We need a hand-operated right-angle shut-off valve for high and ultra-high vacuum. It's for labs and equipment builders who have to isolate a chamber from its pump, gauge or vent line, and who sometimes leave the valve part open to throttle. Plan on 400 a year. Both ports have to mate with DN63 CF flanges to ISO 3669: 114 mm across, 17.5 mm thick, eight M8 bolts on a 92.2 mm circle, copper gasket 82.35 x 63.7 x 2. The neighbours' bolt holes end up at any angle, so both our ports have to cope with that. It may be mounted in any attitude.

Space is tight. From the crossing of the port axes to either flange face I can give you 95 mm at most, and 300 mm from the bottom port's face to the top of the valve when fully open. Keep it under 5 kg, because it often hangs on its own flange. It works from 1 bar down to 1e-9 mbar in baked systems, and the body gets baked at 150 °C. Shut, it must hold 1 bar from either side. Open, I want at least 90 l/s for air in molecular flow.

Closing it should take no more than 2.5 N m by hand, even when the grease has gone, and it has to stay where it's left. People do overtighten these, so 5 N m at either end of travel mustn't break anything. They should see from across the room whether it's open. It'll be worked a few times a day, so 10,000 cycles at least. And the seals must be changeable with the body still bolted in the line.

# The design

## Forces at the seat and at the hand

A DN63 port suggests a poppet sealing on a circle of about 63 mm.

- One atmosphere: 0.1 N/mm² × π/4 × 63² = 312 N at most.
- Squeezing a 3 mm rubber ring: about 3 N/mm × 198 mm = 600 N, an estimate.
- Stretching the stem's seal adds about 40 N. The air inside that seal helps to close, so I design for 930 N.

A Tr14 x 2 screw has a 13 mm pitch diameter and a 2.8° lead angle. Greased, at a friction of 0.1, closing takes 930 × 6.5 × tan(2.8° + 5.9°) = 0.93 N m. Dry, at 0.3, it takes 2.2 N m. The screw holds its position down to a friction of about 0.05. A heavy hand's 5 N m gives 5000 / (6.5 × 0.153) = 5 kN.

## Choices that set the layout

| Question | Taken | Rejected, and why |
|---|---|---|
| Motion into the vacuum | edge-welded bellows, 91.5 mm shut, 49.5 mm open | A sliding stem seal carries air and grease in with each stroke. A formed bellows moves about a quarter of its length: 168 mm for this stroke, so about 340 mm open height against 300. |
| Lift | 42 mm | Clearing the whole side port takes 68 mm. With the bellows in proportion, the open valve stands 347 mm tall. |
| Bonnet seal | FKM O-ring, six M5 screws | Copper needs a joint like the ports' own. A 114 x 17.5 steel cover weighs 1.4 kg against 0.25 kg, which takes the valve past 5 kg. |
| Screw | spindle and wheel rise together | A wheel that stays at one height needs a separate indicator. |
| Thrust on the stem | ball bearing 51100 | A plain pad, dry, adds 930 × 0.3 × 8.5 = 2.4 N m, for 4.6 N m in all. |

## A body with nothing sliding in vacuum

The barrel is 76.2 x 1.6 tube, bore 73. The 70 mm poppet runs in it with 1.5 mm a side, and still passes the 72 mm throat of the top flange when it is pulled out. The port tubes are 63.5 x 1.6. The seat is flat, with a 59 mm bore.

Each port flange is split. An insert carries the knife edge and is welded to its tube; a bolt ring turns around it to find the neighbour's holes. Faces lie 85.7 mm from the axis crossing. That leaves 30 mm between the side bolt ring and the barrel for nuts and a spanner.

The seat seal, 60 x 3, sits in a 2.3 mm deep dovetail in the poppet. It is squeezed 0.7 mm, or 23%, before metal meets metal. The bonnet seal gets the same squeeze in a rebate of the bellows plate. Notches vent both grooves.

## Pushing the bellows without twisting it

The drive and all its grease stay on the air side of the bellows. The spindle's head pushes the stem through the ball bearing, and lifts it through a bronze washer and a circlip. A pin in the stem's keyway stops rotation.

With air inside and vacuum outside, a long bellows wants to bow sideways. A 40 mm guide sleeve stands in its 41 mm bore over 48.5 mm of the shut length. The same sleeve guides the stem, over 18.5 mm when shut.

The 48 folds share the stroke at 0.875 mm each. The free length of 81 mm lets the bellows work partly stretched and partly compressed.

## Where a heavy hand's force goes

Shut, the poppet lands on the seat ring. The 5 kN returns through the nut, four M4 screws, the bellows plate, the bonnet and six M5 screws. At 2 N m each M4 clamps 2 / (0.2 × 0.004) = 2.5 kN, so 10 kN in all. At 3 N m the M5 screws give 18 kN. The nut's thread has 5.85 full turns: 5000 / (π × 13 × 1 × 5.85) = 21 MPa.

Open, the stem meets the nut. Washer friction now takes part of the torque, so 5 N m gives 5000 / (6.5 × 0.153 + 8.8 × 0.1) = 2.7 kN on the circlip. Its groove wall, 48 mm², sees 56 MPa. At a friction of only 0.05 the forces are 7.6 kN shut and 4.6 kN open: still below the clamping, with 32 MPa in the nut's thread and 95 MPa at the groove. CuSn12 yields at about 140 MPa, 304L at 170 MPa.

## Materials and processes at 400 a year

This volume suits cutting from bar and tube; moulds and dies would serve too few pieces, except for the bellows' many foils.

| Pieces | Material | Process and what it asks |
|---|---|---|
| Barrel, bottom tube | 304L | saw and face stock tube; mill the barrel's opening |
| Side tube | 304L | turn, mill the blend, cope the foot last |
| Seat ring, top flange | 304L | turn; drill and tap the flange; thin lips and sockets for welding |
| Flange inserts, bolt rings | 304L | turn, drill; knife edge last and never clamped |
| Poppet, bellows plate | 304L | turn; thin lips for the bellows welds |
| Stem | 304L | turn; mill a keyway open at both ends |
| Bellows | 316L | stamp 0.25 mm foils, weld inner then outer edges |
| Spindle | 17-4PH | turn, cut thread, mill two flats |
| Nut, sleeve, thrust washer | CuSn12 | turn; bronze runs on stainless without seizing |
| Guide pin | CuAl10 | turn, knurl |
| Collar | 304L | turn, knurl |
| Bonnet, handwheel | 6061-T6 | turn, mill, anodise |

Bought: two FKM O-rings, the 51100 bearing, a DIN 472 circlip, and stainless screws.

## Welding first, sealing faces afterwards

1. Weld the seat ring, barrel, side tube, top flange and bottom tube. Slip on the bolt rings and weld the inserts, which makes the rings captive.
2. Skim the seat and the bonnet seal's recess in one chucking, so that weld distortion is cut away and they stay parallel. Electropolish and leak test.
3. Weld the stem to the poppet, then turn the sealing side. Weld the bellows to the poppet and to its plate on a keyed mandrel.
4. Press the bellows to its open length of 49.5 mm to bring the stem's mouth within reach. Fit the bearing, spindle, washer and circlip with bakeable PFPE grease.
5. Fit the sleeve with its pin, the nut and its screws, the bonnet with its collar, the wheel and both seals.
6. Lower this unit into the body with the poppet drawn back, and tighten six screws.

## Check against the brief

| Target | Verdict |
|---|---|
| DN63 CF ports, any hole angle | met; 114 x 17.5 mm, eight 8.4 mm holes on 92.2 mm, 82.5 mm gasket recess; both bolt rings turn |
| 95 mm to either face | met, 85.7 mm |
| 300 mm open height | met, 263 mm |
| 5 kg | met, under 4.8 kg |
| 1e-9 mbar | to be tested; at the limit of this design |
| 1 bar from either side | force covered; leak test to be done |
| 150 °C bake | FKM and PFPE grease bear it; to be tested on the whole valve |
| 90 l/s | to be tested; estimated 107 l/s |
| 2.5 N m closing | to be tested; calculated 0.93 greased and 2.2 dry, on an estimated squeeze force |
| Stays where left | met down to a friction of about 0.05 |
| Any attitude | met; the screw moves the poppet both ways |
| 5 N m at either end | worked sections hold; proof test to be done |
| Visible position | met; the wheel rises 42 mm |
| 10,000 cycles | to be tested |
| Seals changed in the line | met; six screws free the whole insert |

Weak spots that stay open:

- Air permeates the bonnet ring at an estimated 1e-7 mbar l/s. Reaching 1e-9 mbar therefore needs at least 100 l/s of pumping at the valve, on a baked system. The buyer has yet to say whether that's there.
- The open poppet stands only 3.8 mm above the side port's axis, which costs conductance. Lifting it clear of the port would break the height limit. If the test misses 90 l/s, the lift must grow into the 37 mm of height left.
- The bellows' life and its resistance to bowing both need a cycle test, and before it a calculation of foil stress and bowing pressure.
- The bellows can't be twisted to suit the sleeve afterwards, so its welding mandrel must line up the keyway and a tapped hole within 0.5°.
- At 5 N m each set screw's tip carries 5000 / (2 × 1.75) = 1.43 kN at its edge. The tips or the flats may mark. If the proof test loosens the wheel, it needs a cross pin.

design.py (build123d, millimetres) builds the pieces and their assembly, and ends with product, the parts list, where each made piece names the folder of its shop programs. Its other words: bodies: what moves as one, the first standing still; joins: how the copies of a body hold; joints: a tree, each at 0 in the pose drawn; holds_by: the pair that keeps a setting, or hand, or load; flexible: thin and springy; stops: copies that meet at the end of a range; loops: pins that close a linkage; springs: their two ends; order: each copy with the way it comes from, and how far; show: about six seconds of the product at work; stands: false if it is held, hung or bolted down; mounted: what a wall, door or bench holds; yearly: how many are made in a year; spec: the ratings, loads, sizes and flows of such a product; lead: screwed in along its way.

FILE: design.py
"""Manual bellows-sealed angle valve with two CF63 ports, drawn shut."""

from math import asin, cos, degrees, isclose, radians, sin, sqrt, tan

from build123d import *


EDGE, BREAK = 0.5, 0.3  # chamfer or round on turned edges, and on those that stay crisp
SLIP = 0.1  # play of spigots and sockets
TUBE_PLAY = 0.3  # play of drawn tube in its weld seat
RUN = 0.06  # play of running fits
PRESS = 0.04  # interference of press fits
CLAMP_GAP = 0.5  # under a screwed flange, so that it bears only on what it clamps

# Ports: rotatable CF63 flanges to ISO 3669
LEG = 85.7  # axis crossing to each flange face
CF_D, CF_T = 114, 17.5
CF_HOLES, CF_HOLE_D, CF_CIRCLE = 8, 8.4, 92.2
RECESS_D, RECESS_DEPTH = 82.5, 1.2
KNIFE_D, KNIFE_DEPTH, KNIFE_ANGLE = 77.2, 0.65, 20
MOUTH_D, MOUTH_DEPTH = 67, 6.5
WELD_LIP_D, WELD_LIP_R = 61, 1.2
TUBE_SETBACK = 8
RIM_GROOVE_R = 0.5
LEAK_R, LEAK_DEPTH = 1.2, 0.8
INSERT_D, INSERT_T = RECESS_D - SLIP, 11
RING_BORE = 64
KNIFE_FOOT = KNIFE_DEPTH + (INSERT_D - KNIFE_D) / 2 * tan(radians(KNIFE_ANGLE))
RING_TURNS = (27, -5)  # the bolt rings turn freely until they are bolted

# Body
WALL = 1.6
TUBE_D, BARREL_D = 63.5, 76.2
TUBE_BORE, BARREL_BORE = TUBE_D - 2 * WALL, BARREL_D - 2 * WALL
CONE_Z, CONE_FOOT_D, TOP_FLANGE_Z = 39, 64.5, 148
CONE_H = (BARREL_D - CONE_FOOT_D) / 2
SEAT_Z, SEAT_BORE, SEAT_CORNER, TUBE_SOCKET = 47.5, 59, 0.8, 2
SEAT_LIP = 3  # as thin as the barrel: it keeps their butt seam open and clear of the seat
BARREL_Z, BOTTOM_TUBE_L = SEAT_Z + SEAT_LIP, CONE_Z + TUBE_SOCKET - TUBE_SETBACK
BLEND_R = 3.2
SADDLE_H, SADDLE_W = 67.6, 63.7
SIDE_TUBE_END = LEG - TUBE_SETBACK
BONNET_D, TOP_FLANGE_T, TOP_FLANGE_R = 99.5, 14.5, 0.8
THROAT_D, BARREL_SOCKET = 72, 4
GLAND_D, GLAND_DEPTH = 81.5, 7
BARREL_L = TOP_FLANGE_Z + BARREL_SOCKET - BARREL_Z

# Bonnet, on ISO 4762 M5 screws. They could not make copper flow: this is the FKM-sealed kind of valve, which bakes to 150 C
BONNET_Z, BONNET_T = TOP_FLANGE_Z + TOP_FLANGE_T + CLAMP_GAP, 15.5
SCREWS, SCREW_CIRCLE, SCREW_D, SCREW_PITCH = 6, 89, 5, 0.8
SCREW_HEAD_D, SCREW_HEAD_H, SCREW_KEY, COUNTERBORE_D = 8.5, 5, 4, 9
SCREW_L, SCREW_HOLE_D = 20, 5.5
BONNET_SPIGOT, BONNET_BORE = 2, 22
POCKET_D, POCKET_DEPTH = 60, 11.5  # clears the nut and its screws
VENT_W, VENT_DEPTH = 4, 1  # the bellows breathes through it
COLLAR_D, COLLAR_H = 25, 3
COLLAR_BORE, COLLAR_SPIGOT = 14.5, 4  # the spigot is knurled

# Bellows unit
STROKE = 42
BELLOWS_D, BELLOWS_BORE = 64, 41  # the sleeve in its bore keeps it from squirming
FOIL, FOLDS, BELLOWS_FREE_L = 0.25, 48, 81  # stiff enough to stand straight under vacuum; a quarter of the stroke stretches it
LIP_T, LIP_GAP, LIP_ROOT_D = 0.5, 1.5, 61  # weld lips for the bellows
POPPET_D, POPPET_T, POPPET_CHAMFER = 70, 6.5, 0.8
POPPET_H = POPPET_T + LIP_GAP + LIP_T
FOOT_D, FOOT_L, FOOT_BORE, FOOT_SPIGOT = 22, 9, 16, 3  # the stem's welded foot
SEAT_SEAL_BORE, BONNET_SEAL_BORE, CORD = 60, 73, 3
DOVETAIL_R = (SEAT_SEAL_BORE + CORD) / 2
DOVETAIL_THROAT, DOVETAIL_DEPTH, DOVETAIL_ANGLE, DOVETAIL_LIP_R, DOVETAIL_CORNER = 2.4, 2.3, 60, 0.2, 0.4
REBATE_D, REBATE_H = 74, 2.3  # stretches the bonnet seal so that it stays on the plate
NOTCH_W, NOTCH_L, DOVETAIL_NOTCH, REBATE_NOTCH = 1.6, 8, 1.9, 0.5  # they vent both seal grooves and stop short of the sealing faces
PLATE_Z, PLATE_TOP = TOP_FLANGE_Z + TOP_FLANGE_T - GLAND_DEPTH, BONNET_Z - BONNET_SPIGOT
PLATE_T, PLATE_BOSS = PLATE_TOP - PLATE_Z, 8
STEM_Z = SEAT_Z + POPPET_H
BELLOWS_L = PLATE_Z - PLATE_BOSS - STEM_Z

# Guide sleeve and nut: ISO 4762 M4 screws clamp the sleeve's rim between nut and bellows plate, and key it by its notches
SLEEVE_D, SLEEVE_BORE, SLEEVE_NOSE_R, SLEEVE_GAP = 40, 32, 2, 1
SLEEVE_RIM_D, SLEEVE_RIM_T, SLEEVE_SEAT_D = 50, 2.5, 57
SLEEVE_SEAT_H = PLATE_T + CLAMP_GAP - SLEEVE_RIM_T
SLEEVE_Z = STEM_Z + STROKE + SLEEVE_GAP
SLEEVE_L = PLATE_TOP + CLAMP_GAP - SLEEVE_Z
NUT_L, NUT_SPIGOT, NUT_NECK_D, NUT_FLANGE_D, NUT_FLANGE_T = 14.5, 2, 21, 59, 6.5
NUT_Z = SLEEVE_Z + SLEEVE_L - NUT_SPIGOT
NUT_SCREWS, NUT_CIRCLE, NUT_HOLE_D, TAP_DEPTH, CORE_DEPTH = 4, 49, 4.5, 6.5, 8.5
NUT_SCREW_D, NUT_SCREW_PITCH, NUT_SCREW_L, NUT_SCREW_HEAD_D, NUT_SCREW_KEY = 4, 0.7, 14, 7, 3
BREATHER_D, SLEEVE_BREATHER_H, NUT_BREATHER_R = 2.5, 45, 13
STEM_D, STEM_L = SLEEVE_BORE - RUN, NUT_Z - STROKE - STEM_Z
PIN_D, PIN_L, PIN_H, PIN_SHANK_L, PIN_SEAT_R = 5, 5.5, 11, 3, 16.8
KEYWAY_W, KEYWAY_FLOOR = 4, 14  # open at both ends, so the sleeve lifts off with its pin

# Swivel: the spindle's head pushes on a thrust ball bearing 51100, and lifts by a bronze washer under a circlip DIN 472 25 x 1.2
BEARING_BORE, BEARING_D, BEARING_H, BEARING_CLEAR_D, SHAFT_RACE_D = 10, 24, 9, 11, 23.8
BALLS, BALL_D, BALL_PLAY = 10, 4.762, 0.02  # 3/16 inch
RACE_T, RACEWAY_R, CAGE_W, CAGE_T = (BEARING_H - 0.55 * BALL_D) / 2, 0.52 * BALL_D, 1.16 * BALL_D, 0.35 * BALL_D
BALL_CIRCLE = (BEARING_BORE + BEARING_D) / 2
CLIP_T, CLIP_LUG, CLIP_B, CLIP_HOLE, CLIP_GAP = 1.2, 4.5, 2.7, 2, 5.2
CLIP_GROOVE, CLIP_GROOVE_W, CLIP_LAND = 26.2, 1.3, 2
WASHER_T, END_PLAY = 3, 0.25
HEAD_D, HEAD_T, PILOT_L = 20, 4, 4
STEM_BORE, SOCKET_D = 14, 25
SOCKET_FLOOR = STEM_L - CLIP_LAND - CLIP_T - WASHER_T - END_PLAY - HEAD_T - BEARING_H
BEARING_Z = STEM_Z + SOCKET_FLOOR
SPINDLE_Z = BEARING_Z + BEARING_H
CLIP_Z = STEM_Z + STEM_L - CLIP_LAND - CLIP_T

# Handwheel, on ISO 4026 M5 set screws with threadlocker
WHEEL_Z, WHEEL_D, WHEEL_H, WHEEL_EDGE = 187, 60, 34, 0.8
HUB_D, HUB_H, RIM_H = 32, 19, 10.5
FLUTES, FLUTE_R, FLUTE_DEPTH, FLUTE_CORNER = 8, 8, 2.5, 1
FLUTE_CIRCLE = WHEEL_D + 2 * (FLUTE_R - FLUTE_DEPTH)
DOME_RISE = WHEEL_H - HUB_H - RIM_H
DOME_R = ((WHEEL_D / 2) ** 2 + DOME_RISE**2) / (2 * DOME_RISE)
ARROW_R, ARROW_DEPTH = 17.5, 1
ARROW_TAIL, ARROW_NECK, ARROW_TIP = 68, -19, -29  # degrees round the wheel
ARROW_TAIL_W, ARROW_NECK_W, ARROW_HEAD_W = 3.6, 1.2, 7
ARROW_CORNER = 0.45  # left by the cutter
SET_SCREW_H, SET_SCREW_ANGLES = 9, (0, -90)
SET_SCREW_L, SET_SCREW_KEY = 10, 2.5
WHEEL_BORE, WHEEL_BORE_DEPTH, WHEEL_SEAT_L, FLAT_R, FLAT_L = 10, 21, 18, 4.2, 14
WHEEL_SEAT_D = WHEEL_BORE - RUN / 2

# Drive: Tr14 x 2 to ISO 2904, which locks itself down to a friction of 0.05. Thread, swivel and sleeve run in bakeable PFPE grease
THREAD_D, LEAD, THREAD_ANGLE, THREAD_ROOT_W = 14, 2, 30, 0.7
THREAD_ROOT_D, NUT_BORE, NUT_ROOT_D = 11.5, 12, 14.5
JOURNAL_L, RUN_OUT, RUN_OUT_D, LEAD_IN = 3.5, 5, 11, 1.4
THREAD_START, THREAD_END = HEAD_T + JOURNAL_L + RUN_OUT, WHEEL_Z - SPINDLE_Z
SPINDLE_TOP = THREAD_END + WHEEL_SEAT_L
NUT_THREAD_START = (SPINDLE_Z + THREAD_START + LEAD / 2 - NUT_Z) % LEAD - LEAD  # in mesh with the spindle

UP = (Align.CENTER, Align.CENTER, Align.MIN)
DOWN = (Align.CENTER, Align.CENTER, Align.MAX)


def section(*corners):
    """Half section in the XZ plane through (r, z), or (r, z, fillet or chamfer, size) where the corner is broken."""
    with BuildSketch(Plane.XZ) as half:
        Polygon(*[corner[:2] for corner in corners], align=None)
        for r, z, finish, size in (corner for corner in corners if len(corner) == 4):
            finish(half.vertices().sort_by_distance((r, z))[0], size)
    return half.sketch


def circles(piece, d):
    return piece.edges().filter_by(GeomType.CIRCLE).filter_by(lambda edge: isclose(edge.radius, d / 2))


def polar(r, angle):
    return r * cos(radians(angle)), r * sin(radians(angle))


def dome_height(r):
    return WHEEL_H - DOME_R + sqrt(DOME_R**2 - r**2)


def arrow():
    """The clockwise arrow on the handwheel."""
    stations = [(ARROW_TAIL, ARROW_TAIL_W), ((ARROW_TAIL + ARROW_NECK) / 2, (ARROW_TAIL_W + ARROW_NECK_W) / 2), (ARROW_NECK, ARROW_NECK_W), (ARROW_NECK, ARROW_HEAD_W)]
    inner, outer = ([polar(ARROW_R + side * width / 2, angle) for angle, width in stations] for side in (-1, 1))
    with BuildSketch() as sketch:
        with BuildLine():
            ThreePointArc(*inner[:3])
            Polyline(inner[2], inner[3], polar(ARROW_R, ARROW_TIP), outer[3], outer[2])
            ThreePointArc(*outer[:3])
            Line(outer[0], inner[0])
        make_face()
        fillet(sketch.vertices(), ARROW_CORNER)
    return sketch.sketch


def wheel_rim():
    """The fluted outline of the handwheel."""
    with BuildSketch() as sketch:
        Circle(WHEEL_D / 2)
        with PolarLocations(FLUTE_CIRCLE / 2, FLUTES):
            Circle(FLUTE_R, mode=Mode.SUBTRACT)
        fillet(sketch.vertices(), FLUTE_CORNER)
    return sketch.sketch


def thread_groove(root_d, crest_d, start, end):
    """The turns of a right-hand trapezoidal groove that crosses +X at start."""
    flank = abs(crest_d - root_d) / 2 * tan(radians(THREAD_ANGLE / 2))
    half = THREAD_ROOT_W / 2
    with BuildPart() as turn:
        with BuildLine():
            Helix(LEAD, LEAD, root_d / 2)
        sweep(section((root_d / 2, -half), (crest_d / 2, -half - flank), (crest_d / 2, half + flank), (root_d / 2, half)), is_frenet=True)
    return [Pos(0, 0, start + k * LEAD) * turn.part for k in range(-1, int((end - start) / LEAD) + 2)]


def make_bolt_ring():
    """The outer part of a rotatable CF63 flange, its face on z = 0."""
    with BuildPart() as ring:
        revolve(section((RECESS_D / 2, 0), (CF_D / 2, 0, chamfer, BREAK), (CF_D / 2, CF_T, chamfer, BREAK),
                        (RING_BORE / 2, CF_T), (RING_BORE / 2, INSERT_T), (RECESS_D / 2, INSERT_T)))
        with Locations((0, 0, CF_T / 2)):
            Torus(CF_D / 2, RIM_GROOVE_R, mode=Mode.SUBTRACT)
        with PolarLocations(CF_CIRCLE / 2, CF_HOLES, 180 / CF_HOLES):
            Hole(CF_HOLE_D / 2)
        with Locations((0, 0, LEAK_DEPTH - LEAK_R)):
            Cylinder(LEAK_R, 2 * CF_D, rotation=(90, 0, 0), mode=Mode.SUBTRACT)
    return ring.part


def make_flange_insert():
    """The inner part, with the CF63 knife edge; z = 0 is the bolt ring's face."""
    socket = (TUBE_D + TUBE_PLAY) / 2
    with BuildPart() as insert:
        revolve(section((socket, INSERT_T), (socket, TUBE_SETBACK), (WELD_LIP_D / 2, TUBE_SETBACK), (WELD_LIP_D / 2, MOUTH_DEPTH, fillet, WELD_LIP_R),
                        (MOUTH_D / 2, MOUTH_DEPTH, fillet, WELD_LIP_R), (MOUTH_D / 2, RECESS_DEPTH), (KNIFE_D / 2, RECESS_DEPTH),
                        (KNIFE_D / 2, KNIFE_DEPTH), (INSERT_D / 2, KNIFE_FOOT), (INSERT_D / 2, INSERT_T, chamfer, EDGE)))
    return insert.part


def tube(outer_d, bore, length):
    with BuildPart() as piece:
        Cylinder(outer_d / 2, length, align=UP)
        Hole(bore / 2)
    return piece.part


def make_bottom_tube():
    return tube(TUBE_D, TUBE_BORE, BOTTOM_TUBE_L)


def make_seat_ring():
    """When the body has been welded, its seat and the top flange's recess are skimmed in one chucking."""
    socket, seat, top = (TUBE_D + TUBE_PLAY) / 2, SEAT_Z - CONE_Z, BARREL_Z - CONE_Z
    with BuildPart() as ring:
        revolve(section((socket, 0), (CONE_FOOT_D / 2, 0), (BARREL_D / 2, CONE_H), (BARREL_D / 2, top), (BARREL_BORE / 2, top),
                        (BARREL_BORE / 2, seat, fillet, SEAT_CORNER), (SEAT_BORE / 2, seat, chamfer, BREAK), (TUBE_BORE / 2, TUBE_SOCKET), (socket, TUBE_SOCKET)))
    return ring.part


def make_barrel():
    with BuildPart() as barrel:
        add(tube(BARREL_D, BARREL_BORE, BARREL_L))
        with BuildSketch(Plane.YZ), Locations((0, LEG - BARREL_Z)):
            Circle(TUBE_BORE / 2)
        extrude(amount=BARREL_D, mode=Mode.SUBTRACT)
    return barrel.part


def make_side_tube():
    """Its origin is the axis crossing; its foot sits on the outside of the barrel, bore to bore."""
    with BuildPart() as side:
        Cylinder(BARREL_D / 2, BARREL_L, rotation=(0, 0, 180))
        with BuildSketch(Plane.YZ):
            Circle(TUBE_D / 2)
        extrude(amount=SIDE_TUBE_END)
        fillet(side.edges().filter_by(GeomType.BSPLINE), BLEND_R)
        with BuildSketch(Plane.YZ):
            Ellipse(SADDLE_W / 2, SADDLE_H / 2)
            Circle(TUBE_BORE / 2, mode=Mode.SUBTRACT)
        extrude(amount=LEG, mode=Mode.INTERSECT)
        Cylinder(BARREL_D / 2, BARREL_L, rotation=(0, 0, 180), mode=Mode.SUBTRACT)
    return side.part


def make_top_flange():
    socket, floor = (BARREL_D + TUBE_PLAY) / 2, TOP_FLANGE_T - GLAND_DEPTH
    with BuildPart() as flange:
        revolve(section((socket, 0), (BONNET_D / 2, 0, fillet, EDGE), (BONNET_D / 2, TOP_FLANGE_T, fillet, TOP_FLANGE_R), (GLAND_D / 2, TOP_FLANGE_T, chamfer, EDGE),
                        (GLAND_D / 2, floor), (THROAT_D / 2, floor, chamfer, BREAK), (THROAT_D / 2, BARREL_SOCKET), (socket, BARREL_SOCKET)))
        with PolarLocations(SCREW_CIRCLE / 2, SCREWS):
            Hole(SCREW_D / 2)
    return flange.part


def dovetail():
    """Half section of the seat seal's groove; it runs on below the poppet's face."""
    throat = DOVETAIL_THROAT / 2
    floor = throat + DOVETAIL_DEPTH / tan(radians(DOVETAIL_ANGLE))
    flank = [(floor, -EDGE), (floor, 0), (throat, 0, fillet, DOVETAIL_LIP_R), (floor, DOVETAIL_DEPTH, fillet, DOVETAIL_CORNER)]
    return section(*[(DOVETAIL_R + side * half, *rest) for side in (1, -1) for half, *rest in flank[::side]])


def make_poppet():
    lip, spigot, top = POPPET_H - LIP_T, (FOOT_BORE - RUN) / 2, POPPET_H + FOOT_SPIGOT
    with BuildPart() as poppet:
        revolve(section((0, 0), (POPPET_D / 2, 0, chamfer, POPPET_CHAMFER), (POPPET_D / 2, POPPET_T, chamfer, POPPET_CHAMFER), (LIP_ROOT_D / 2, POPPET_T),
                        (LIP_ROOT_D / 2, lip), (BELLOWS_D / 2, lip), (BELLOWS_D / 2, POPPET_H), (spigot, POPPET_H), (spigot, top, chamfer, EDGE), (0, top)))
        revolve(dovetail(), mode=Mode.SUBTRACT)
        with BuildSketch(), Locations((0, DOVETAIL_R + NOTCH_W / 2)):
            SlotCenterToCenter(NOTCH_L, NOTCH_W, rotation=90)
        extrude(amount=DOVETAIL_NOTCH, mode=Mode.SUBTRACT)
    return poppet.part


def make_bellows():
    return tube(BELLOWS_D, BELLOWS_BORE, BELLOWS_L)  # the envelope of its edge-welded foils


def make_bellows_plate():
    rim, bore, lip = (GLAND_D - SLIP) / 2, (SLEEVE_D + SLIP) / 2, LIP_T - PLATE_BOSS
    with BuildPart() as plate:
        revolve(section((bore, -PLATE_BOSS), (BELLOWS_D / 2, -PLATE_BOSS), (BELLOWS_D / 2, lip), (LIP_ROOT_D / 2, lip), (LIP_ROOT_D / 2, 0),
                        (REBATE_D / 2, 0), (REBATE_D / 2, REBATE_H), (rim, REBATE_H), (rim, PLATE_T, chamfer, EDGE),
                        (SLEEVE_SEAT_D / 2, PLATE_T), (SLEEVE_SEAT_D / 2, SLEEVE_SEAT_H), (bore, SLEEVE_SEAT_H, chamfer, EDGE)))
        with Locations((0, 0, SLEEVE_SEAT_H)), PolarLocations(NUT_CIRCLE / 2, NUT_SCREWS):
            Hole(NUT_SCREW_D / 2, TAP_DEPTH)
            Hole((NUT_SCREW_D - NUT_SCREW_PITCH) / 2, CORE_DEPTH)
        with BuildSketch(), Locations((0, REBATE_D / 2)):
            SlotCenterToCenter(NOTCH_L / 2, NOTCH_W, rotation=90)
        extrude(amount=REBATE_NOTCH, mode=Mode.SUBTRACT)
    return plate.part


def make_stem():
    rim, seat = STEM_D / 2, FOOT_SPIGOT + EDGE
    with BuildPart() as stem:
        revolve(section((FOOT_BORE / 2, 0, chamfer, EDGE), (FOOT_D / 2, 0), (FOOT_D / 2, FOOT_L), (rim, FOOT_L, chamfer, EDGE), (rim, STEM_L, chamfer, EDGE),
                        (SOCKET_D / 2, STEM_L), (SOCKET_D / 2, SOCKET_FLOOR), (STEM_BORE / 2, SOCKET_FLOOR), (STEM_BORE / 2, seat), (FOOT_BORE / 2, seat)))
        with Locations((0, 0, STEM_L - CLIP_LAND)):
            Cylinder(CLIP_GROOVE / 2, CLIP_GROOVE_W, align=DOWN, mode=Mode.SUBTRACT)
        with Locations((0, KEYWAY_FLOOR)):
            Box(KEYWAY_W, KEYWAY_W, STEM_L, align=(Align.CENTER, Align.MIN, Align.MIN), mode=Mode.SUBTRACT)
    return stem.part


def make_spindle():
    seat, journal = WHEEL_SEAT_D / 2, HEAD_T + JOURNAL_L
    with BuildPart() as spindle:
        revolve(section((0, -PILOT_L), (BEARING_BORE / 2, -PILOT_L, chamfer, EDGE), (BEARING_BORE / 2, 0), (HEAD_D / 2, 0, chamfer, BREAK), (HEAD_D / 2, HEAD_T),
                        (THREAD_D / 2, HEAD_T), (THREAD_D / 2, journal), (RUN_OUT_D / 2, journal), (RUN_OUT_D / 2, THREAD_START), (THREAD_D / 2, THREAD_START),
                        (THREAD_D / 2, THREAD_END, chamfer, LEAD_IN), (seat, THREAD_END), (seat, SPINDLE_TOP, chamfer, EDGE), (0, SPINDLE_TOP)))
        for turn in thread_groove(THREAD_ROOT_D, NUT_ROOT_D, THREAD_START, THREAD_END):
            add(turn, mode=Mode.SUBTRACT)
        with Locations([Rot(0, 0, angle) * Pos(FLAT_R, 0, SPINDLE_TOP) for angle in SET_SCREW_ANGLES]):
            Box(WHEEL_BORE, WHEEL_BORE, FLAT_L, align=(Align.MIN, Align.CENTER, Align.MAX), mode=Mode.SUBTRACT)
    return spindle.part


def make_drive_nut():
    spigot, shoulder = (SLEEVE_BORE - RUN) / 2, NUT_SPIGOT + NUT_FLANGE_T
    with BuildPart() as nut:
        revolve(section((NUT_BORE / 2, 0, chamfer, LEAD_IN), (spigot, 0, chamfer, EDGE), (spigot, NUT_SPIGOT), (NUT_FLANGE_D / 2, NUT_SPIGOT), (NUT_FLANGE_D / 2, shoulder),
                        (NUT_NECK_D / 2, shoulder), (NUT_NECK_D / 2, NUT_L, chamfer, EDGE), (NUT_BORE / 2, NUT_L, chamfer, LEAD_IN)))
        with PolarLocations(NUT_CIRCLE / 2, NUT_SCREWS):
            Hole(NUT_HOLE_D / 2)
        with Locations((0, NUT_BREATHER_R)):
            Hole(BREATHER_D / 2)
        for turn in thread_groove(NUT_ROOT_D, THREAD_ROOT_D, NUT_THREAD_START, NUT_L):
            add(turn, mode=Mode.SUBTRACT)
    return nut.part


def make_guide_sleeve():
    bore, shoulder = SLEEVE_BORE / 2, SLEEVE_L - SLEEVE_RIM_T
    with BuildPart() as sleeve:
        revolve(section((bore, 0, chamfer, EDGE), (SLEEVE_D / 2, 0, fillet, SLEEVE_NOSE_R), (SLEEVE_D / 2, shoulder), (SLEEVE_RIM_D / 2, shoulder, chamfer, BREAK),
                        (SLEEVE_RIM_D / 2, SLEEVE_L), (bore, SLEEVE_L, chamfer, EDGE)))
        with PolarLocations(NUT_CIRCLE / 2, NUT_SCREWS):
            Hole(NUT_HOLE_D / 2)
        for d, height, floor in [(PIN_D, PIN_H, PIN_SEAT_R), (KEYWAY_W, PIN_H, 0), (BREATHER_D, SLEEVE_BREATHER_H, 0)]:
            with BuildSketch(Plane.XZ.offset(-floor)), Locations((0, height)):
                Circle(d / 2)
            extrude(amount=-SLEEVE_D, mode=Mode.SUBTRACT)
    return sleeve.part


def make_guide_pin():
    """Its knurled shank is pressed onto a shoulder in the sleeve; its plain tip runs in the stem's keyway and keeps the bellows from twisting."""
    shank, tip = (PIN_D + PRESS) / 2, (KEYWAY_W - SLIP) / 2
    with BuildPart() as pin:
        revolve(section((0, 0), (shank, 0), (shank, PIN_SHANK_L, chamfer, BREAK / 2), (tip, PIN_SHANK_L), (tip, PIN_L, chamfer, BREAK), (0, PIN_L)))
    return pin.part


def make_thrust_washer():
    bore, rim = (THREAD_D + SLIP) / 2, (SOCKET_D - RUN) / 2
    with BuildPart() as washer:
        revolve(section((bore, 0, chamfer, EDGE), (rim, 0, chamfer, EDGE), (rim, WASHER_T), (bore, WASHER_T)))
    return washer.part


def make_bonnet():
    spigot, roof = (GLAND_D - SLIP) / 2, POCKET_DEPTH - BONNET_SPIGOT
    with BuildPart() as bonnet:
        revolve(section((BONNET_BORE / 2, roof, chamfer, EDGE), (POCKET_D / 2, roof), (POCKET_D / 2, -BONNET_SPIGOT, chamfer, EDGE), (spigot, -BONNET_SPIGOT), (spigot, 0),
                        (BONNET_D / 2, 0), (BONNET_D / 2, BONNET_T, fillet, EDGE), (BONNET_BORE / 2, BONNET_T, chamfer, EDGE)))
        with Locations((0, 0, BONNET_T)), PolarLocations(SCREW_CIRCLE / 2, SCREWS):
            CounterBoreHole(SCREW_HOLE_D / 2, COUNTERBORE_D / 2, SCREW_HEAD_H)
        with BuildSketch(Plane.XY.offset(-BONNET_SPIGOT)):
            Rectangle(VENT_W, BONNET_D, align=(Align.CENTER, Align.MIN))
        extrude(amount=BONNET_SPIGOT + VENT_DEPTH, mode=Mode.SUBTRACT)
    return bonnet.part


def make_collar():
    spigot = (BONNET_BORE + PRESS) / 2
    with BuildPart() as collar:
        revolve(section((COLLAR_BORE / 2, -COLLAR_SPIGOT), (spigot, -COLLAR_SPIGOT, chamfer, EDGE), (spigot, 0), (COLLAR_D / 2, 0),
                        (COLLAR_D / 2, COLLAR_H), (COLLAR_BORE / 2, COLLAR_H)))
    return collar.part


def make_handwheel():
    with BuildPart() as wheel:
        with BuildSketch(Plane.XZ) as half:
            with BuildLine():
                Polyline((0, WHEEL_H), (0, 0), (HUB_D / 2, 0), (HUB_D / 2, HUB_H), (WHEEL_D / 2, HUB_H), (WHEEL_D / 2, HUB_H + RIM_H))
                RadiusArc((0, WHEEL_H), (WHEEL_D / 2, HUB_H + RIM_H), DOME_R)
            make_face()
            fillet(half.vertices().sort_by_distance((WHEEL_D / 2, HUB_H))[0], WHEEL_EDGE)
        revolve()
        extrude(wheel_rim(), amount=WHEEL_H, mode=Mode.INTERSECT)
        dome = wheel.faces().filter_by(GeomType.SPHERE)[0]
        fillet([edge for edge in dome.edges() if edge.center().Z < dome_height(ARROW_R)], WHEEL_EDGE)
        with BuildSketch(Plane.XY.offset(dome_height(ARROW_R) - ARROW_DEPTH)):
            add(arrow())
            mirror(about=Plane.YZ)
        extrude(amount=DOME_RISE, mode=Mode.SUBTRACT)
        Cylinder(WHEEL_BORE / 2, WHEEL_BORE_DEPTH, align=UP, mode=Mode.SUBTRACT)
        chamfer(circles(wheel, WHEEL_BORE).sort_by(Axis.Z)[0], EDGE)
        with Locations(set_screw_places(0)):
            Cylinder(SCREW_D / 2, HUB_D, align=UP, mode=Mode.SUBTRACT)
    return wheel.part


def set_screw_places(r):
    return [Rot(0, 0, angle) * Pos(r, 0, SET_SCREW_H) * Rot(0, 90, 0) for angle in SET_SCREW_ANGLES]


def cap_screw(d, length, head_d, key):
    with BuildPart() as screw:
        revolve(section((0, -length), (d / 2, -length, chamfer, EDGE), (d / 2, 0), (head_d / 2, 0), (head_d / 2, d, fillet, EDGE), (0, d)))
        with BuildSketch(Plane.XY.offset(d)):
            RegularPolygon(key / 2, 6, major_radius=False)
        extrude(amount=-d / 2, mode=Mode.SUBTRACT)
    return screw.part


def make_bonnet_screw():
    return cap_screw(SCREW_D, SCREW_L, SCREW_HEAD_D, SCREW_KEY)


def make_nut_screw():
    return cap_screw(NUT_SCREW_D, NUT_SCREW_L, NUT_SCREW_HEAD_D, NUT_SCREW_KEY)


def race(bore, outside):
    with BuildPart() as washer:
        revolve(section((bore / 2, 0, fillet, BREAK), (outside / 2, 0, fillet, BREAK), (outside / 2, RACE_T), (bore / 2, RACE_T)))
        with Locations((0, 0, (BEARING_H - BALL_D) / 2 + RACEWAY_R - BALL_PLAY)):
            Torus(BALL_CIRCLE / 2, RACEWAY_R, mode=Mode.SUBTRACT)
    return washer.part


def make_housing_race():
    return race(BEARING_CLEAR_D, BEARING_D)


def make_shaft_race():
    return Location((0, 0, BEARING_H), (180, 0, 0)) * race(BEARING_BORE, SHAFT_RACE_D)


def make_ball_cage():
    with BuildPart() as cage:
        Cylinder((BALL_CIRCLE + CAGE_W) / 2, CAGE_T)
        Hole((BALL_CIRCLE - CAGE_W) / 2)
        with PolarLocations(BALL_CIRCLE / 2, BALLS):
            Sphere(BALL_D / 2)
    return Pos(0, 0, BEARING_H / 2) * cage.part


def make_set_screw():
    with BuildPart() as screw:
        revolve(section((0, -SET_SCREW_L), (SCREW_D / 2, -SET_SCREW_L, chamfer, EDGE), (SCREW_D / 2, 0), (0, 0)))
        with BuildSketch():
            RegularPolygon(SET_SCREW_KEY / 2, 6, major_radius=False)
        extrude(amount=-SET_SCREW_KEY, mode=Mode.SUBTRACT)
    return screw.part


def make_o_ring(bore):
    with BuildPart() as ring:
        Torus((bore + CORD) / 2, CORD / 2)
    return ring.part


def make_clip_ring():
    outer = CLIP_GROOVE / 2  # it presses on the groove's floor
    reach, across = outer - CLIP_LUG + CLIP_HOLE, CLIP_GAP / 2 + CLIP_HOLE  # a plier hole from the middle of the ring, and of the gap
    turn = asin(across / reach)
    with BuildPart() as ring:
        with BuildSketch() as flat:
            Circle(outer + CLIP_B)
            with Locations((0, -0.2 * CLIP_B)):
                Circle(outer - 0.8 * CLIP_B, mode=Mode.SUBTRACT)  # off centre: the ring thins towards its lugs
            with Locations(Location((0, 0, 0), (0, 0, degrees(turn)))):
                with Locations((-CLIP_GAP / 4, -outer)):
                    Rectangle(2 * CLIP_HOLE + CLIP_GAP / 2, 2 * CLIP_LUG)
            mirror(about=Plane.YZ)
            Circle(outer, mode=Mode.INTERSECT)
            Rectangle(CLIP_GAP, 2 * outer, align=(Align.CENTER, Align.MAX), mode=Mode.SUBTRACT)
            fillet(flat.vertices(), 0.2 * CLIP_B)
            with Locations(*[(side * across, -reach * cos(turn)) for side in (-1, 1)]):
                Circle(CLIP_HOLE / 2, mode=Mode.SUBTRACT)  # for the pliers
        extrude(amount=CLIP_T)
    return ring.part


if __name__ == "__main__":
    flange_insert, bolt_ring = make_flange_insert(), make_bolt_ring()
    nut_screw, bonnet_screw, set_screw = make_nut_screw(), make_bonnet_screw(), make_set_screw()
    ports = [Location((0, 0, 0)), Location((LEG, 0, LEG), (0, -90, 0))]
    assembly = Compound(children=[
        Location((0, 0, CONE_Z)) * make_seat_ring(),  # Seat ring-1
        Location((0, 0, BARREL_Z)) * make_barrel(),  # Barrel-1
        Location((0, 0, LEG)) * make_side_tube(),  # Side tube-1
        Location((0, 0, TUBE_SETBACK)) * make_bottom_tube(),  # Bottom tube-1
        Location((0, 0, TOP_FLANGE_Z)) * make_top_flange(),  # Top flange-1
        *[port * flange_insert for port in ports],  # Flange insert
        *[port * Rot(0, 0, turn) * bolt_ring for port, turn in zip(ports, RING_TURNS)],  # Bolt ring
        Location((0, 0, SEAT_Z)) * make_poppet(),  # Poppet-1
        Location((0, 0, STEM_Z)) * make_bellows(),  # Bellows-1
        Location((0, 0, PLATE_Z)) * make_bellows_plate(),  # Bellows plate-1
        Location((0, 0, SEAT_Z + DOVETAIL_DEPTH / 2)) * make_o_ring(SEAT_SEAL_BORE),  # Seat seal-1
        Location((0, 0, PLATE_Z + REBATE_H / 2)) * make_o_ring(REBATE_D),  # Bonnet seal-1
        Location((0, 0, STEM_Z)) * make_stem(),  # Stem-1
        Location((0, 0, BEARING_Z)) * make_housing_race(),  # Housing race-1
        Location((0, 0, BEARING_Z)) * make_ball_cage(),  # Ball cage-1
        Location((0, 0, BEARING_Z)) * make_shaft_race(),  # Shaft race-1
        Location((0, 0, SPINDLE_Z)) * make_spindle(),  # Spindle-1
        Location((0, 0, CLIP_Z - WASHER_T)) * make_thrust_washer(),  # Thrust washer-1
        Location((0, 0, CLIP_Z)) * make_clip_ring(),  # Circlip-1
        Location((0, 0, SLEEVE_Z)) * make_guide_sleeve(),  # Guide sleeve-1
        Location((0, PIN_SEAT_R + PIN_SHANK_L, SLEEVE_Z + PIN_H), (90, 0, 0)) * make_guide_pin(),  # Guide pin-1
        Location((0, 0, NUT_Z)) * make_drive_nut(),  # Drive nut-1
        *[Location((0, 0, NUT_Z + NUT_SPIGOT + NUT_FLANGE_T)) * place * nut_screw for place in PolarLocations(NUT_CIRCLE / 2, NUT_SCREWS)],  # Nut screw
        Location((0, 0, BONNET_Z)) * make_bonnet(),  # Bonnet-1
        Location((0, 0, BONNET_Z + BONNET_T)) * make_collar(),  # Collar-1
        Location((0, 0, WHEEL_Z)) * make_handwheel(),  # Handwheel-1
        *[Location((0, 0, WHEEL_Z)) * place * set_screw for place in set_screw_places(FLAT_R + SET_SCREW_L)],  # Set screw
        *[Location((0, 0, BONNET_Z + BONNET_T - SCREW_HEAD_H)) * place * bonnet_screw for place in PolarLocations(SCREW_CIRCLE / 2, SCREWS)],  # Bonnet screw
    ])

OPEN = 360 * STROKE / LEAD
ABOVE, BELOW = [0, 0, 1], [0, 0, -1]
STAINLESS = {"material": "stainless steel 304L", "finish": "stainless"}
BRONZE = {"material": "bronze CuSn12", "finish": "bronze"}
FKM = {"material": "rubber FKM", "finish": "black rubber"}
A2 = {"material": "stainless steel 304", "finish": "stainless"}
BEARING = {"bought": "thrust ball bearing 51100, 10 x 24 x 9", "material": "bearing steel 100Cr6", "finish": "ground steel"}
IN_VACUUM = ["Flange insert-1", "Bottom tube-1", "Seat ring-1", "Barrel-1", "Side tube-1", "Flange insert-2", "Top flange-1",
             "Poppet-1", "Bellows-1", "Bellows plate-1", "Seat seal-1", "Bonnet seal-1"]

product = {
    "name": "Manual bellows-sealed CF63 angle valve",
    "yearly": 400,
    "pieces": {
        "Seat ring": {"folder": "seat_ring", **STAINLESS},
        "Barrel": {"folder": "barrel", **STAINLESS},
        "Side tube": {"folder": "side_tube", **STAINLESS},
        "Bottom tube": {"folder": "bottom_tube", **STAINLESS},
        "Top flange": {"folder": "top_flange", **STAINLESS},
        "Flange insert": {"folder": "flange_insert", **STAINLESS},
        "Bolt ring": {"folder": "bolt_ring", **STAINLESS},
        "Poppet": {"folder": "poppet", **STAINLESS},
        "Bellows": {"folder": "bellows", "material": "stainless steel 316L", "finish": "stainless"},
        "Bellows plate": {"folder": "bellows_plate", **STAINLESS},
        "Stem": {"folder": "stem", **STAINLESS},
        "Spindle": {"folder": "spindle", "material": "stainless steel 17-4PH", "finish": "stainless"},  # from bar aged to H1150
        "Thrust washer": {"folder": "thrust_washer", **BRONZE},
        "Drive nut": {"folder": "drive_nut", **BRONZE},
        "Guide sleeve": {"folder": "guide_sleeve", **BRONZE},
        "Guide pin": {"folder": "guide_pin", "material": "bronze CuAl10", "finish": "bronze"},
        "Bonnet": {"folder": "bonnet", "material": "aluminium 6061-T6", "finish": "black anodised"},
        "Collar": {"folder": "collar", **STAINLESS},
        "Handwheel": {"folder": "handwheel", "material": "aluminium 6061-T6", "finish": "#707174 anodised"},
        "Seat seal": {"bought": f"ORING {SEAT_SEAL_BORE}x{CORD}", **FKM},
        "Bonnet seal": {"bought": f"ORING {BONNET_SEAL_BORE}x{CORD}", **FKM},
        "Housing race": {**BEARING, "grams": 7.4},
        "Ball cage": {**BEARING, "grams": 5},
        "Shaft race": {**BEARING, "grams": 7.6},
        "Circlip": {"bought": "bore circlip DIN 472 25 x 1.2, groove 26.2 x 1.3", "material": "spring steel", "finish": "blackened spring steel", "grams": 1.5, "flexible": True},
        "Set screw": {"bought": f"ISO4026 M{SCREW_D}x{SET_SCREW_L}", **A2},
        "Nut screw": {"bought": f"ISO4762 M{NUT_SCREW_D}x{NUT_SCREW_L}", **A2},
        "Bonnet screw": {"bought": f"ISO4762 M{SCREW_D}x{SCREW_L}", **A2},
    },
    "bodies": {
        "body": ["Barrel-1"],
        "spindle": ["Spindle-1", "Handwheel-1", "Set screw-1", "Set screw-2", "Shaft race-1"],
        "poppet": ["Poppet-1", "Seat seal-1", "Stem-1", "Housing race-1", "Ball cage-1", "Thrust washer-1", "Circlip-1"],  # cage and washer are free to turn in the socket
        "bottom ring": ["Bolt ring-1"],
        "side ring": ["Bolt ring-2"],
    },
    "joins": [
        # The body: TIG without filler
        ["Seat ring-1", "Barrel-1", "weld"],  # an orbital butt weld, fully through; the others are made from inside
        ["Side tube-1", "Barrel-1", "weld"],  # stitched outside on a plug through both bores; the sealing bead lies in the port, out of the poppet's way
        ["Top flange-1", "Barrel-1", "weld"],
        ["Bottom tube-1", "Seat ring-1", "weld"],
        ["Flange insert-1", "Bottom tube-1", "weld"],
        ["Flange insert-2", "Side tube-1", "weld"],
        # Bellows unit and drive
        ["Stem-1", "Poppet-1", "weld"],  # a TIG fillet on the air side, before the seal groove is turned
        ["Bellows-1", "Bellows plate-1", "weld"],  # a laser edge weld on the thin lip, on a keyed mandrel that holds the stem's keyway in line with a tapped hole
        ["Seat seal-1", "Poppet-1", "snap"],  # behind the lips of the dovetail
        ["Collar-1", "Bonnet-1", "press"],  # knurled
        ["Guide pin-1", "Guide sleeve-1", "press"],  # knurled
    ],
    "joints": [
        {"name": "wheel", "type": "screw", "on": "body", "moves": "spindle", "at": [0, 0, BONNET_Z], "axis": ABOVE, "pitch": LEAD, "range": [0, OPEN]},
        {"name": "lift", "type": "slide", "on": "body", "moves": "poppet", "at": [0, 0, SLEEVE_Z], "axis": ABOVE, "range": [0, STROKE]},
        {"name": "bottom ring", "type": "turn-slide", "on": "body", "moves": "bottom ring", "at": [0, 0, INSERT_T], "axis": ABOVE,
         "range": [0, CONE_Z - CF_T], "holds_by": "hand"},  # free until the user's eight M8 bolts clamp it
        {"name": "side ring", "type": "turn-slide", "on": "body", "moves": "side ring", "at": [LEG - INSERT_T, 0, LEG], "axis": [-1, 0, 0],
         "range": [0, LEG - CF_T - BARREL_D / 2 - BLEND_R * 2 / 3], "holds_by": "hand"},  # clamped by bolts likewise
    ],
    "loops": [{"between": ["spindle", "poppet"], "at": [0, 0, SPINDLE_Z], "axis": ABOVE}],  # the swivel's end play lets the wheel idle 45 degrees
    "stops": [
        {"joint": "lift", "at": 0, "between": ["Poppet-1", "Seat ring-1"]},
        {"joint": "lift", "at": STROKE, "between": ["Stem-1", "Drive nut-1"]},
    ],
    # The bellows is a seal, not a return spring, and its moving end is laser-welded to the poppet's lip
    "springs": [{"copy": "Bellows-1", "from": ["poppet", [0, 0, STEM_Z]], "to": ["body", [0, 0, STEM_Z + BELLOWS_L]]}],
    "order": [
        {"put": ["Seat ring-1"]},
        {"put": ["Barrel-1"], "from": ABOVE, "travel": 20},
        {"put": ["Side tube-1"], "from": [1, 0, 0], "travel": 40},
        {"put": ["Top flange-1"], "from": ABOVE, "travel": 20},
        {"put": ["Bottom tube-1"], "from": BELOW, "travel": 20},
        {"put": ["Bolt ring-1"], "from": BELOW, "travel": 30},
        {"put": ["Flange insert-1"], "from": BELOW, "travel": 30},
        {"put": ["Bolt ring-2"], "from": [1, 0, 0], "travel": 30},
        {"put": ["Flange insert-2"], "from": [1, 0, 0], "travel": 30},
        {"group": "guide", "steps": [{"put": ["Guide sleeve-1"]}, {"put": ["Guide pin-1"], "from": [0, 1, 0], "travel": 20}]},
        {"group": "cover", "steps": [{"put": ["Bonnet-1"]}, {"put": ["Collar-1"], "from": ABOVE, "travel": 20}]},
        {"group": "insert", "steps": [
            {"put": ["Poppet-1"]},
            {"put": ["Stem-1"], "from": ABOVE, "travel": 20},
            {"put": ["Bellows-1"], "from": ABOVE, "travel": 80},
            {"put": ["Bellows plate-1"], "from": ABOVE, "travel": 20},
            {"put": ["Housing race-1", "Ball cage-1", "Shaft race-1"], "from": ABOVE, "travel": 80},  # packed with PFPE grease
            {"put": ["Spindle-1"], "from": ABOVE, "travel": 80},
            {"put": ["Thrust washer-1"], "from": ABOVE, "travel": 110},
            {"put": ["Circlip-1"], "from": ABOVE, "travel": 110},  # with the plate pushed down by the stroke, the groove lies at its mouth
            {"put": ["@guide"], "from": ABOVE, "travel": 120},
            {"put": ["Drive nut-1"], "from": ABOVE, "travel": 50, "lead": LEAD, "at": [0, 0, 0]},
            {"put": [f"Nut screw-{k + 1}" for k in range(NUT_SCREWS)], "from": ABOVE, "travel": 60},
            {"put": ["@cover"], "from": ABOVE, "travel": 60},
            {"put": ["Handwheel-1"], "from": ABOVE, "travel": 30},
            {"put": ["Set screw-1"], "from": [1, 0, 0], "travel": 50},
            {"put": ["Set screw-2"], "from": [0, -1, 0], "travel": 50},
            {"put": ["Bonnet seal-1"], "from": BELOW, "travel": 120},
            {"put": ["Seat seal-1"], "from": BELOW, "travel": 20},
        ]},
        {"put": ["@insert"], "from": ABOVE, "travel": 130},  # it goes in with the poppet drawn back from the seat
        {"put": [f"Bonnet screw-{k + 1}" for k in range(SCREWS)], "from": ABOVE, "travel": 60},
    ],
    "show": [{"move": {"wheel": OPEN}, "seconds": 3}, {"move": {"wheel": 0}, "seconds": 3}],
    "stands": False, "mounted": ["Flange insert-1", "Flange insert-2"],  # in use it is bolted between chamber and pump
    "spec": {
        "mates": [["Bolt ring-2", "CF63 flange", [LEG, 0, LEG], [1, 0, 0]], ["Bolt ring-1", "CF63 flange", [0, 0, 0], BELOW]],
        "vacuum": IN_VACUUM, "mbar": 1e-9, "bake_c": 150, "wetted": IN_VACUUM, "meets": ["air", "N2", "Ar"], "bar": 1,
        "size": [LEG + CF_D / 2, CF_D, WHEEL_Z + WHEEL_H], "grams": 4500,
        "work": [{"drive": "wheel", "by": "hand", "out": "lift", "travel": STROKE, "newtons": 930}],
        "loads": [{"joint": "wheel", "newton_metres": 5}, {"in": "Barrel-1", "bar": 1}],  # a hand's full torque; about 1 N m shuts it, 2.2 if dry
        "flows": [{"of": "air", "bar": 1, "in": [LEG - TUBE_SETBACK, 0, LEG], "out": [0, 0, TUBE_SETBACK], "open": {"wheel": OPEN}, "shut": {"wheel": 0}, "bore": SEAT_BORE}],
    },
}
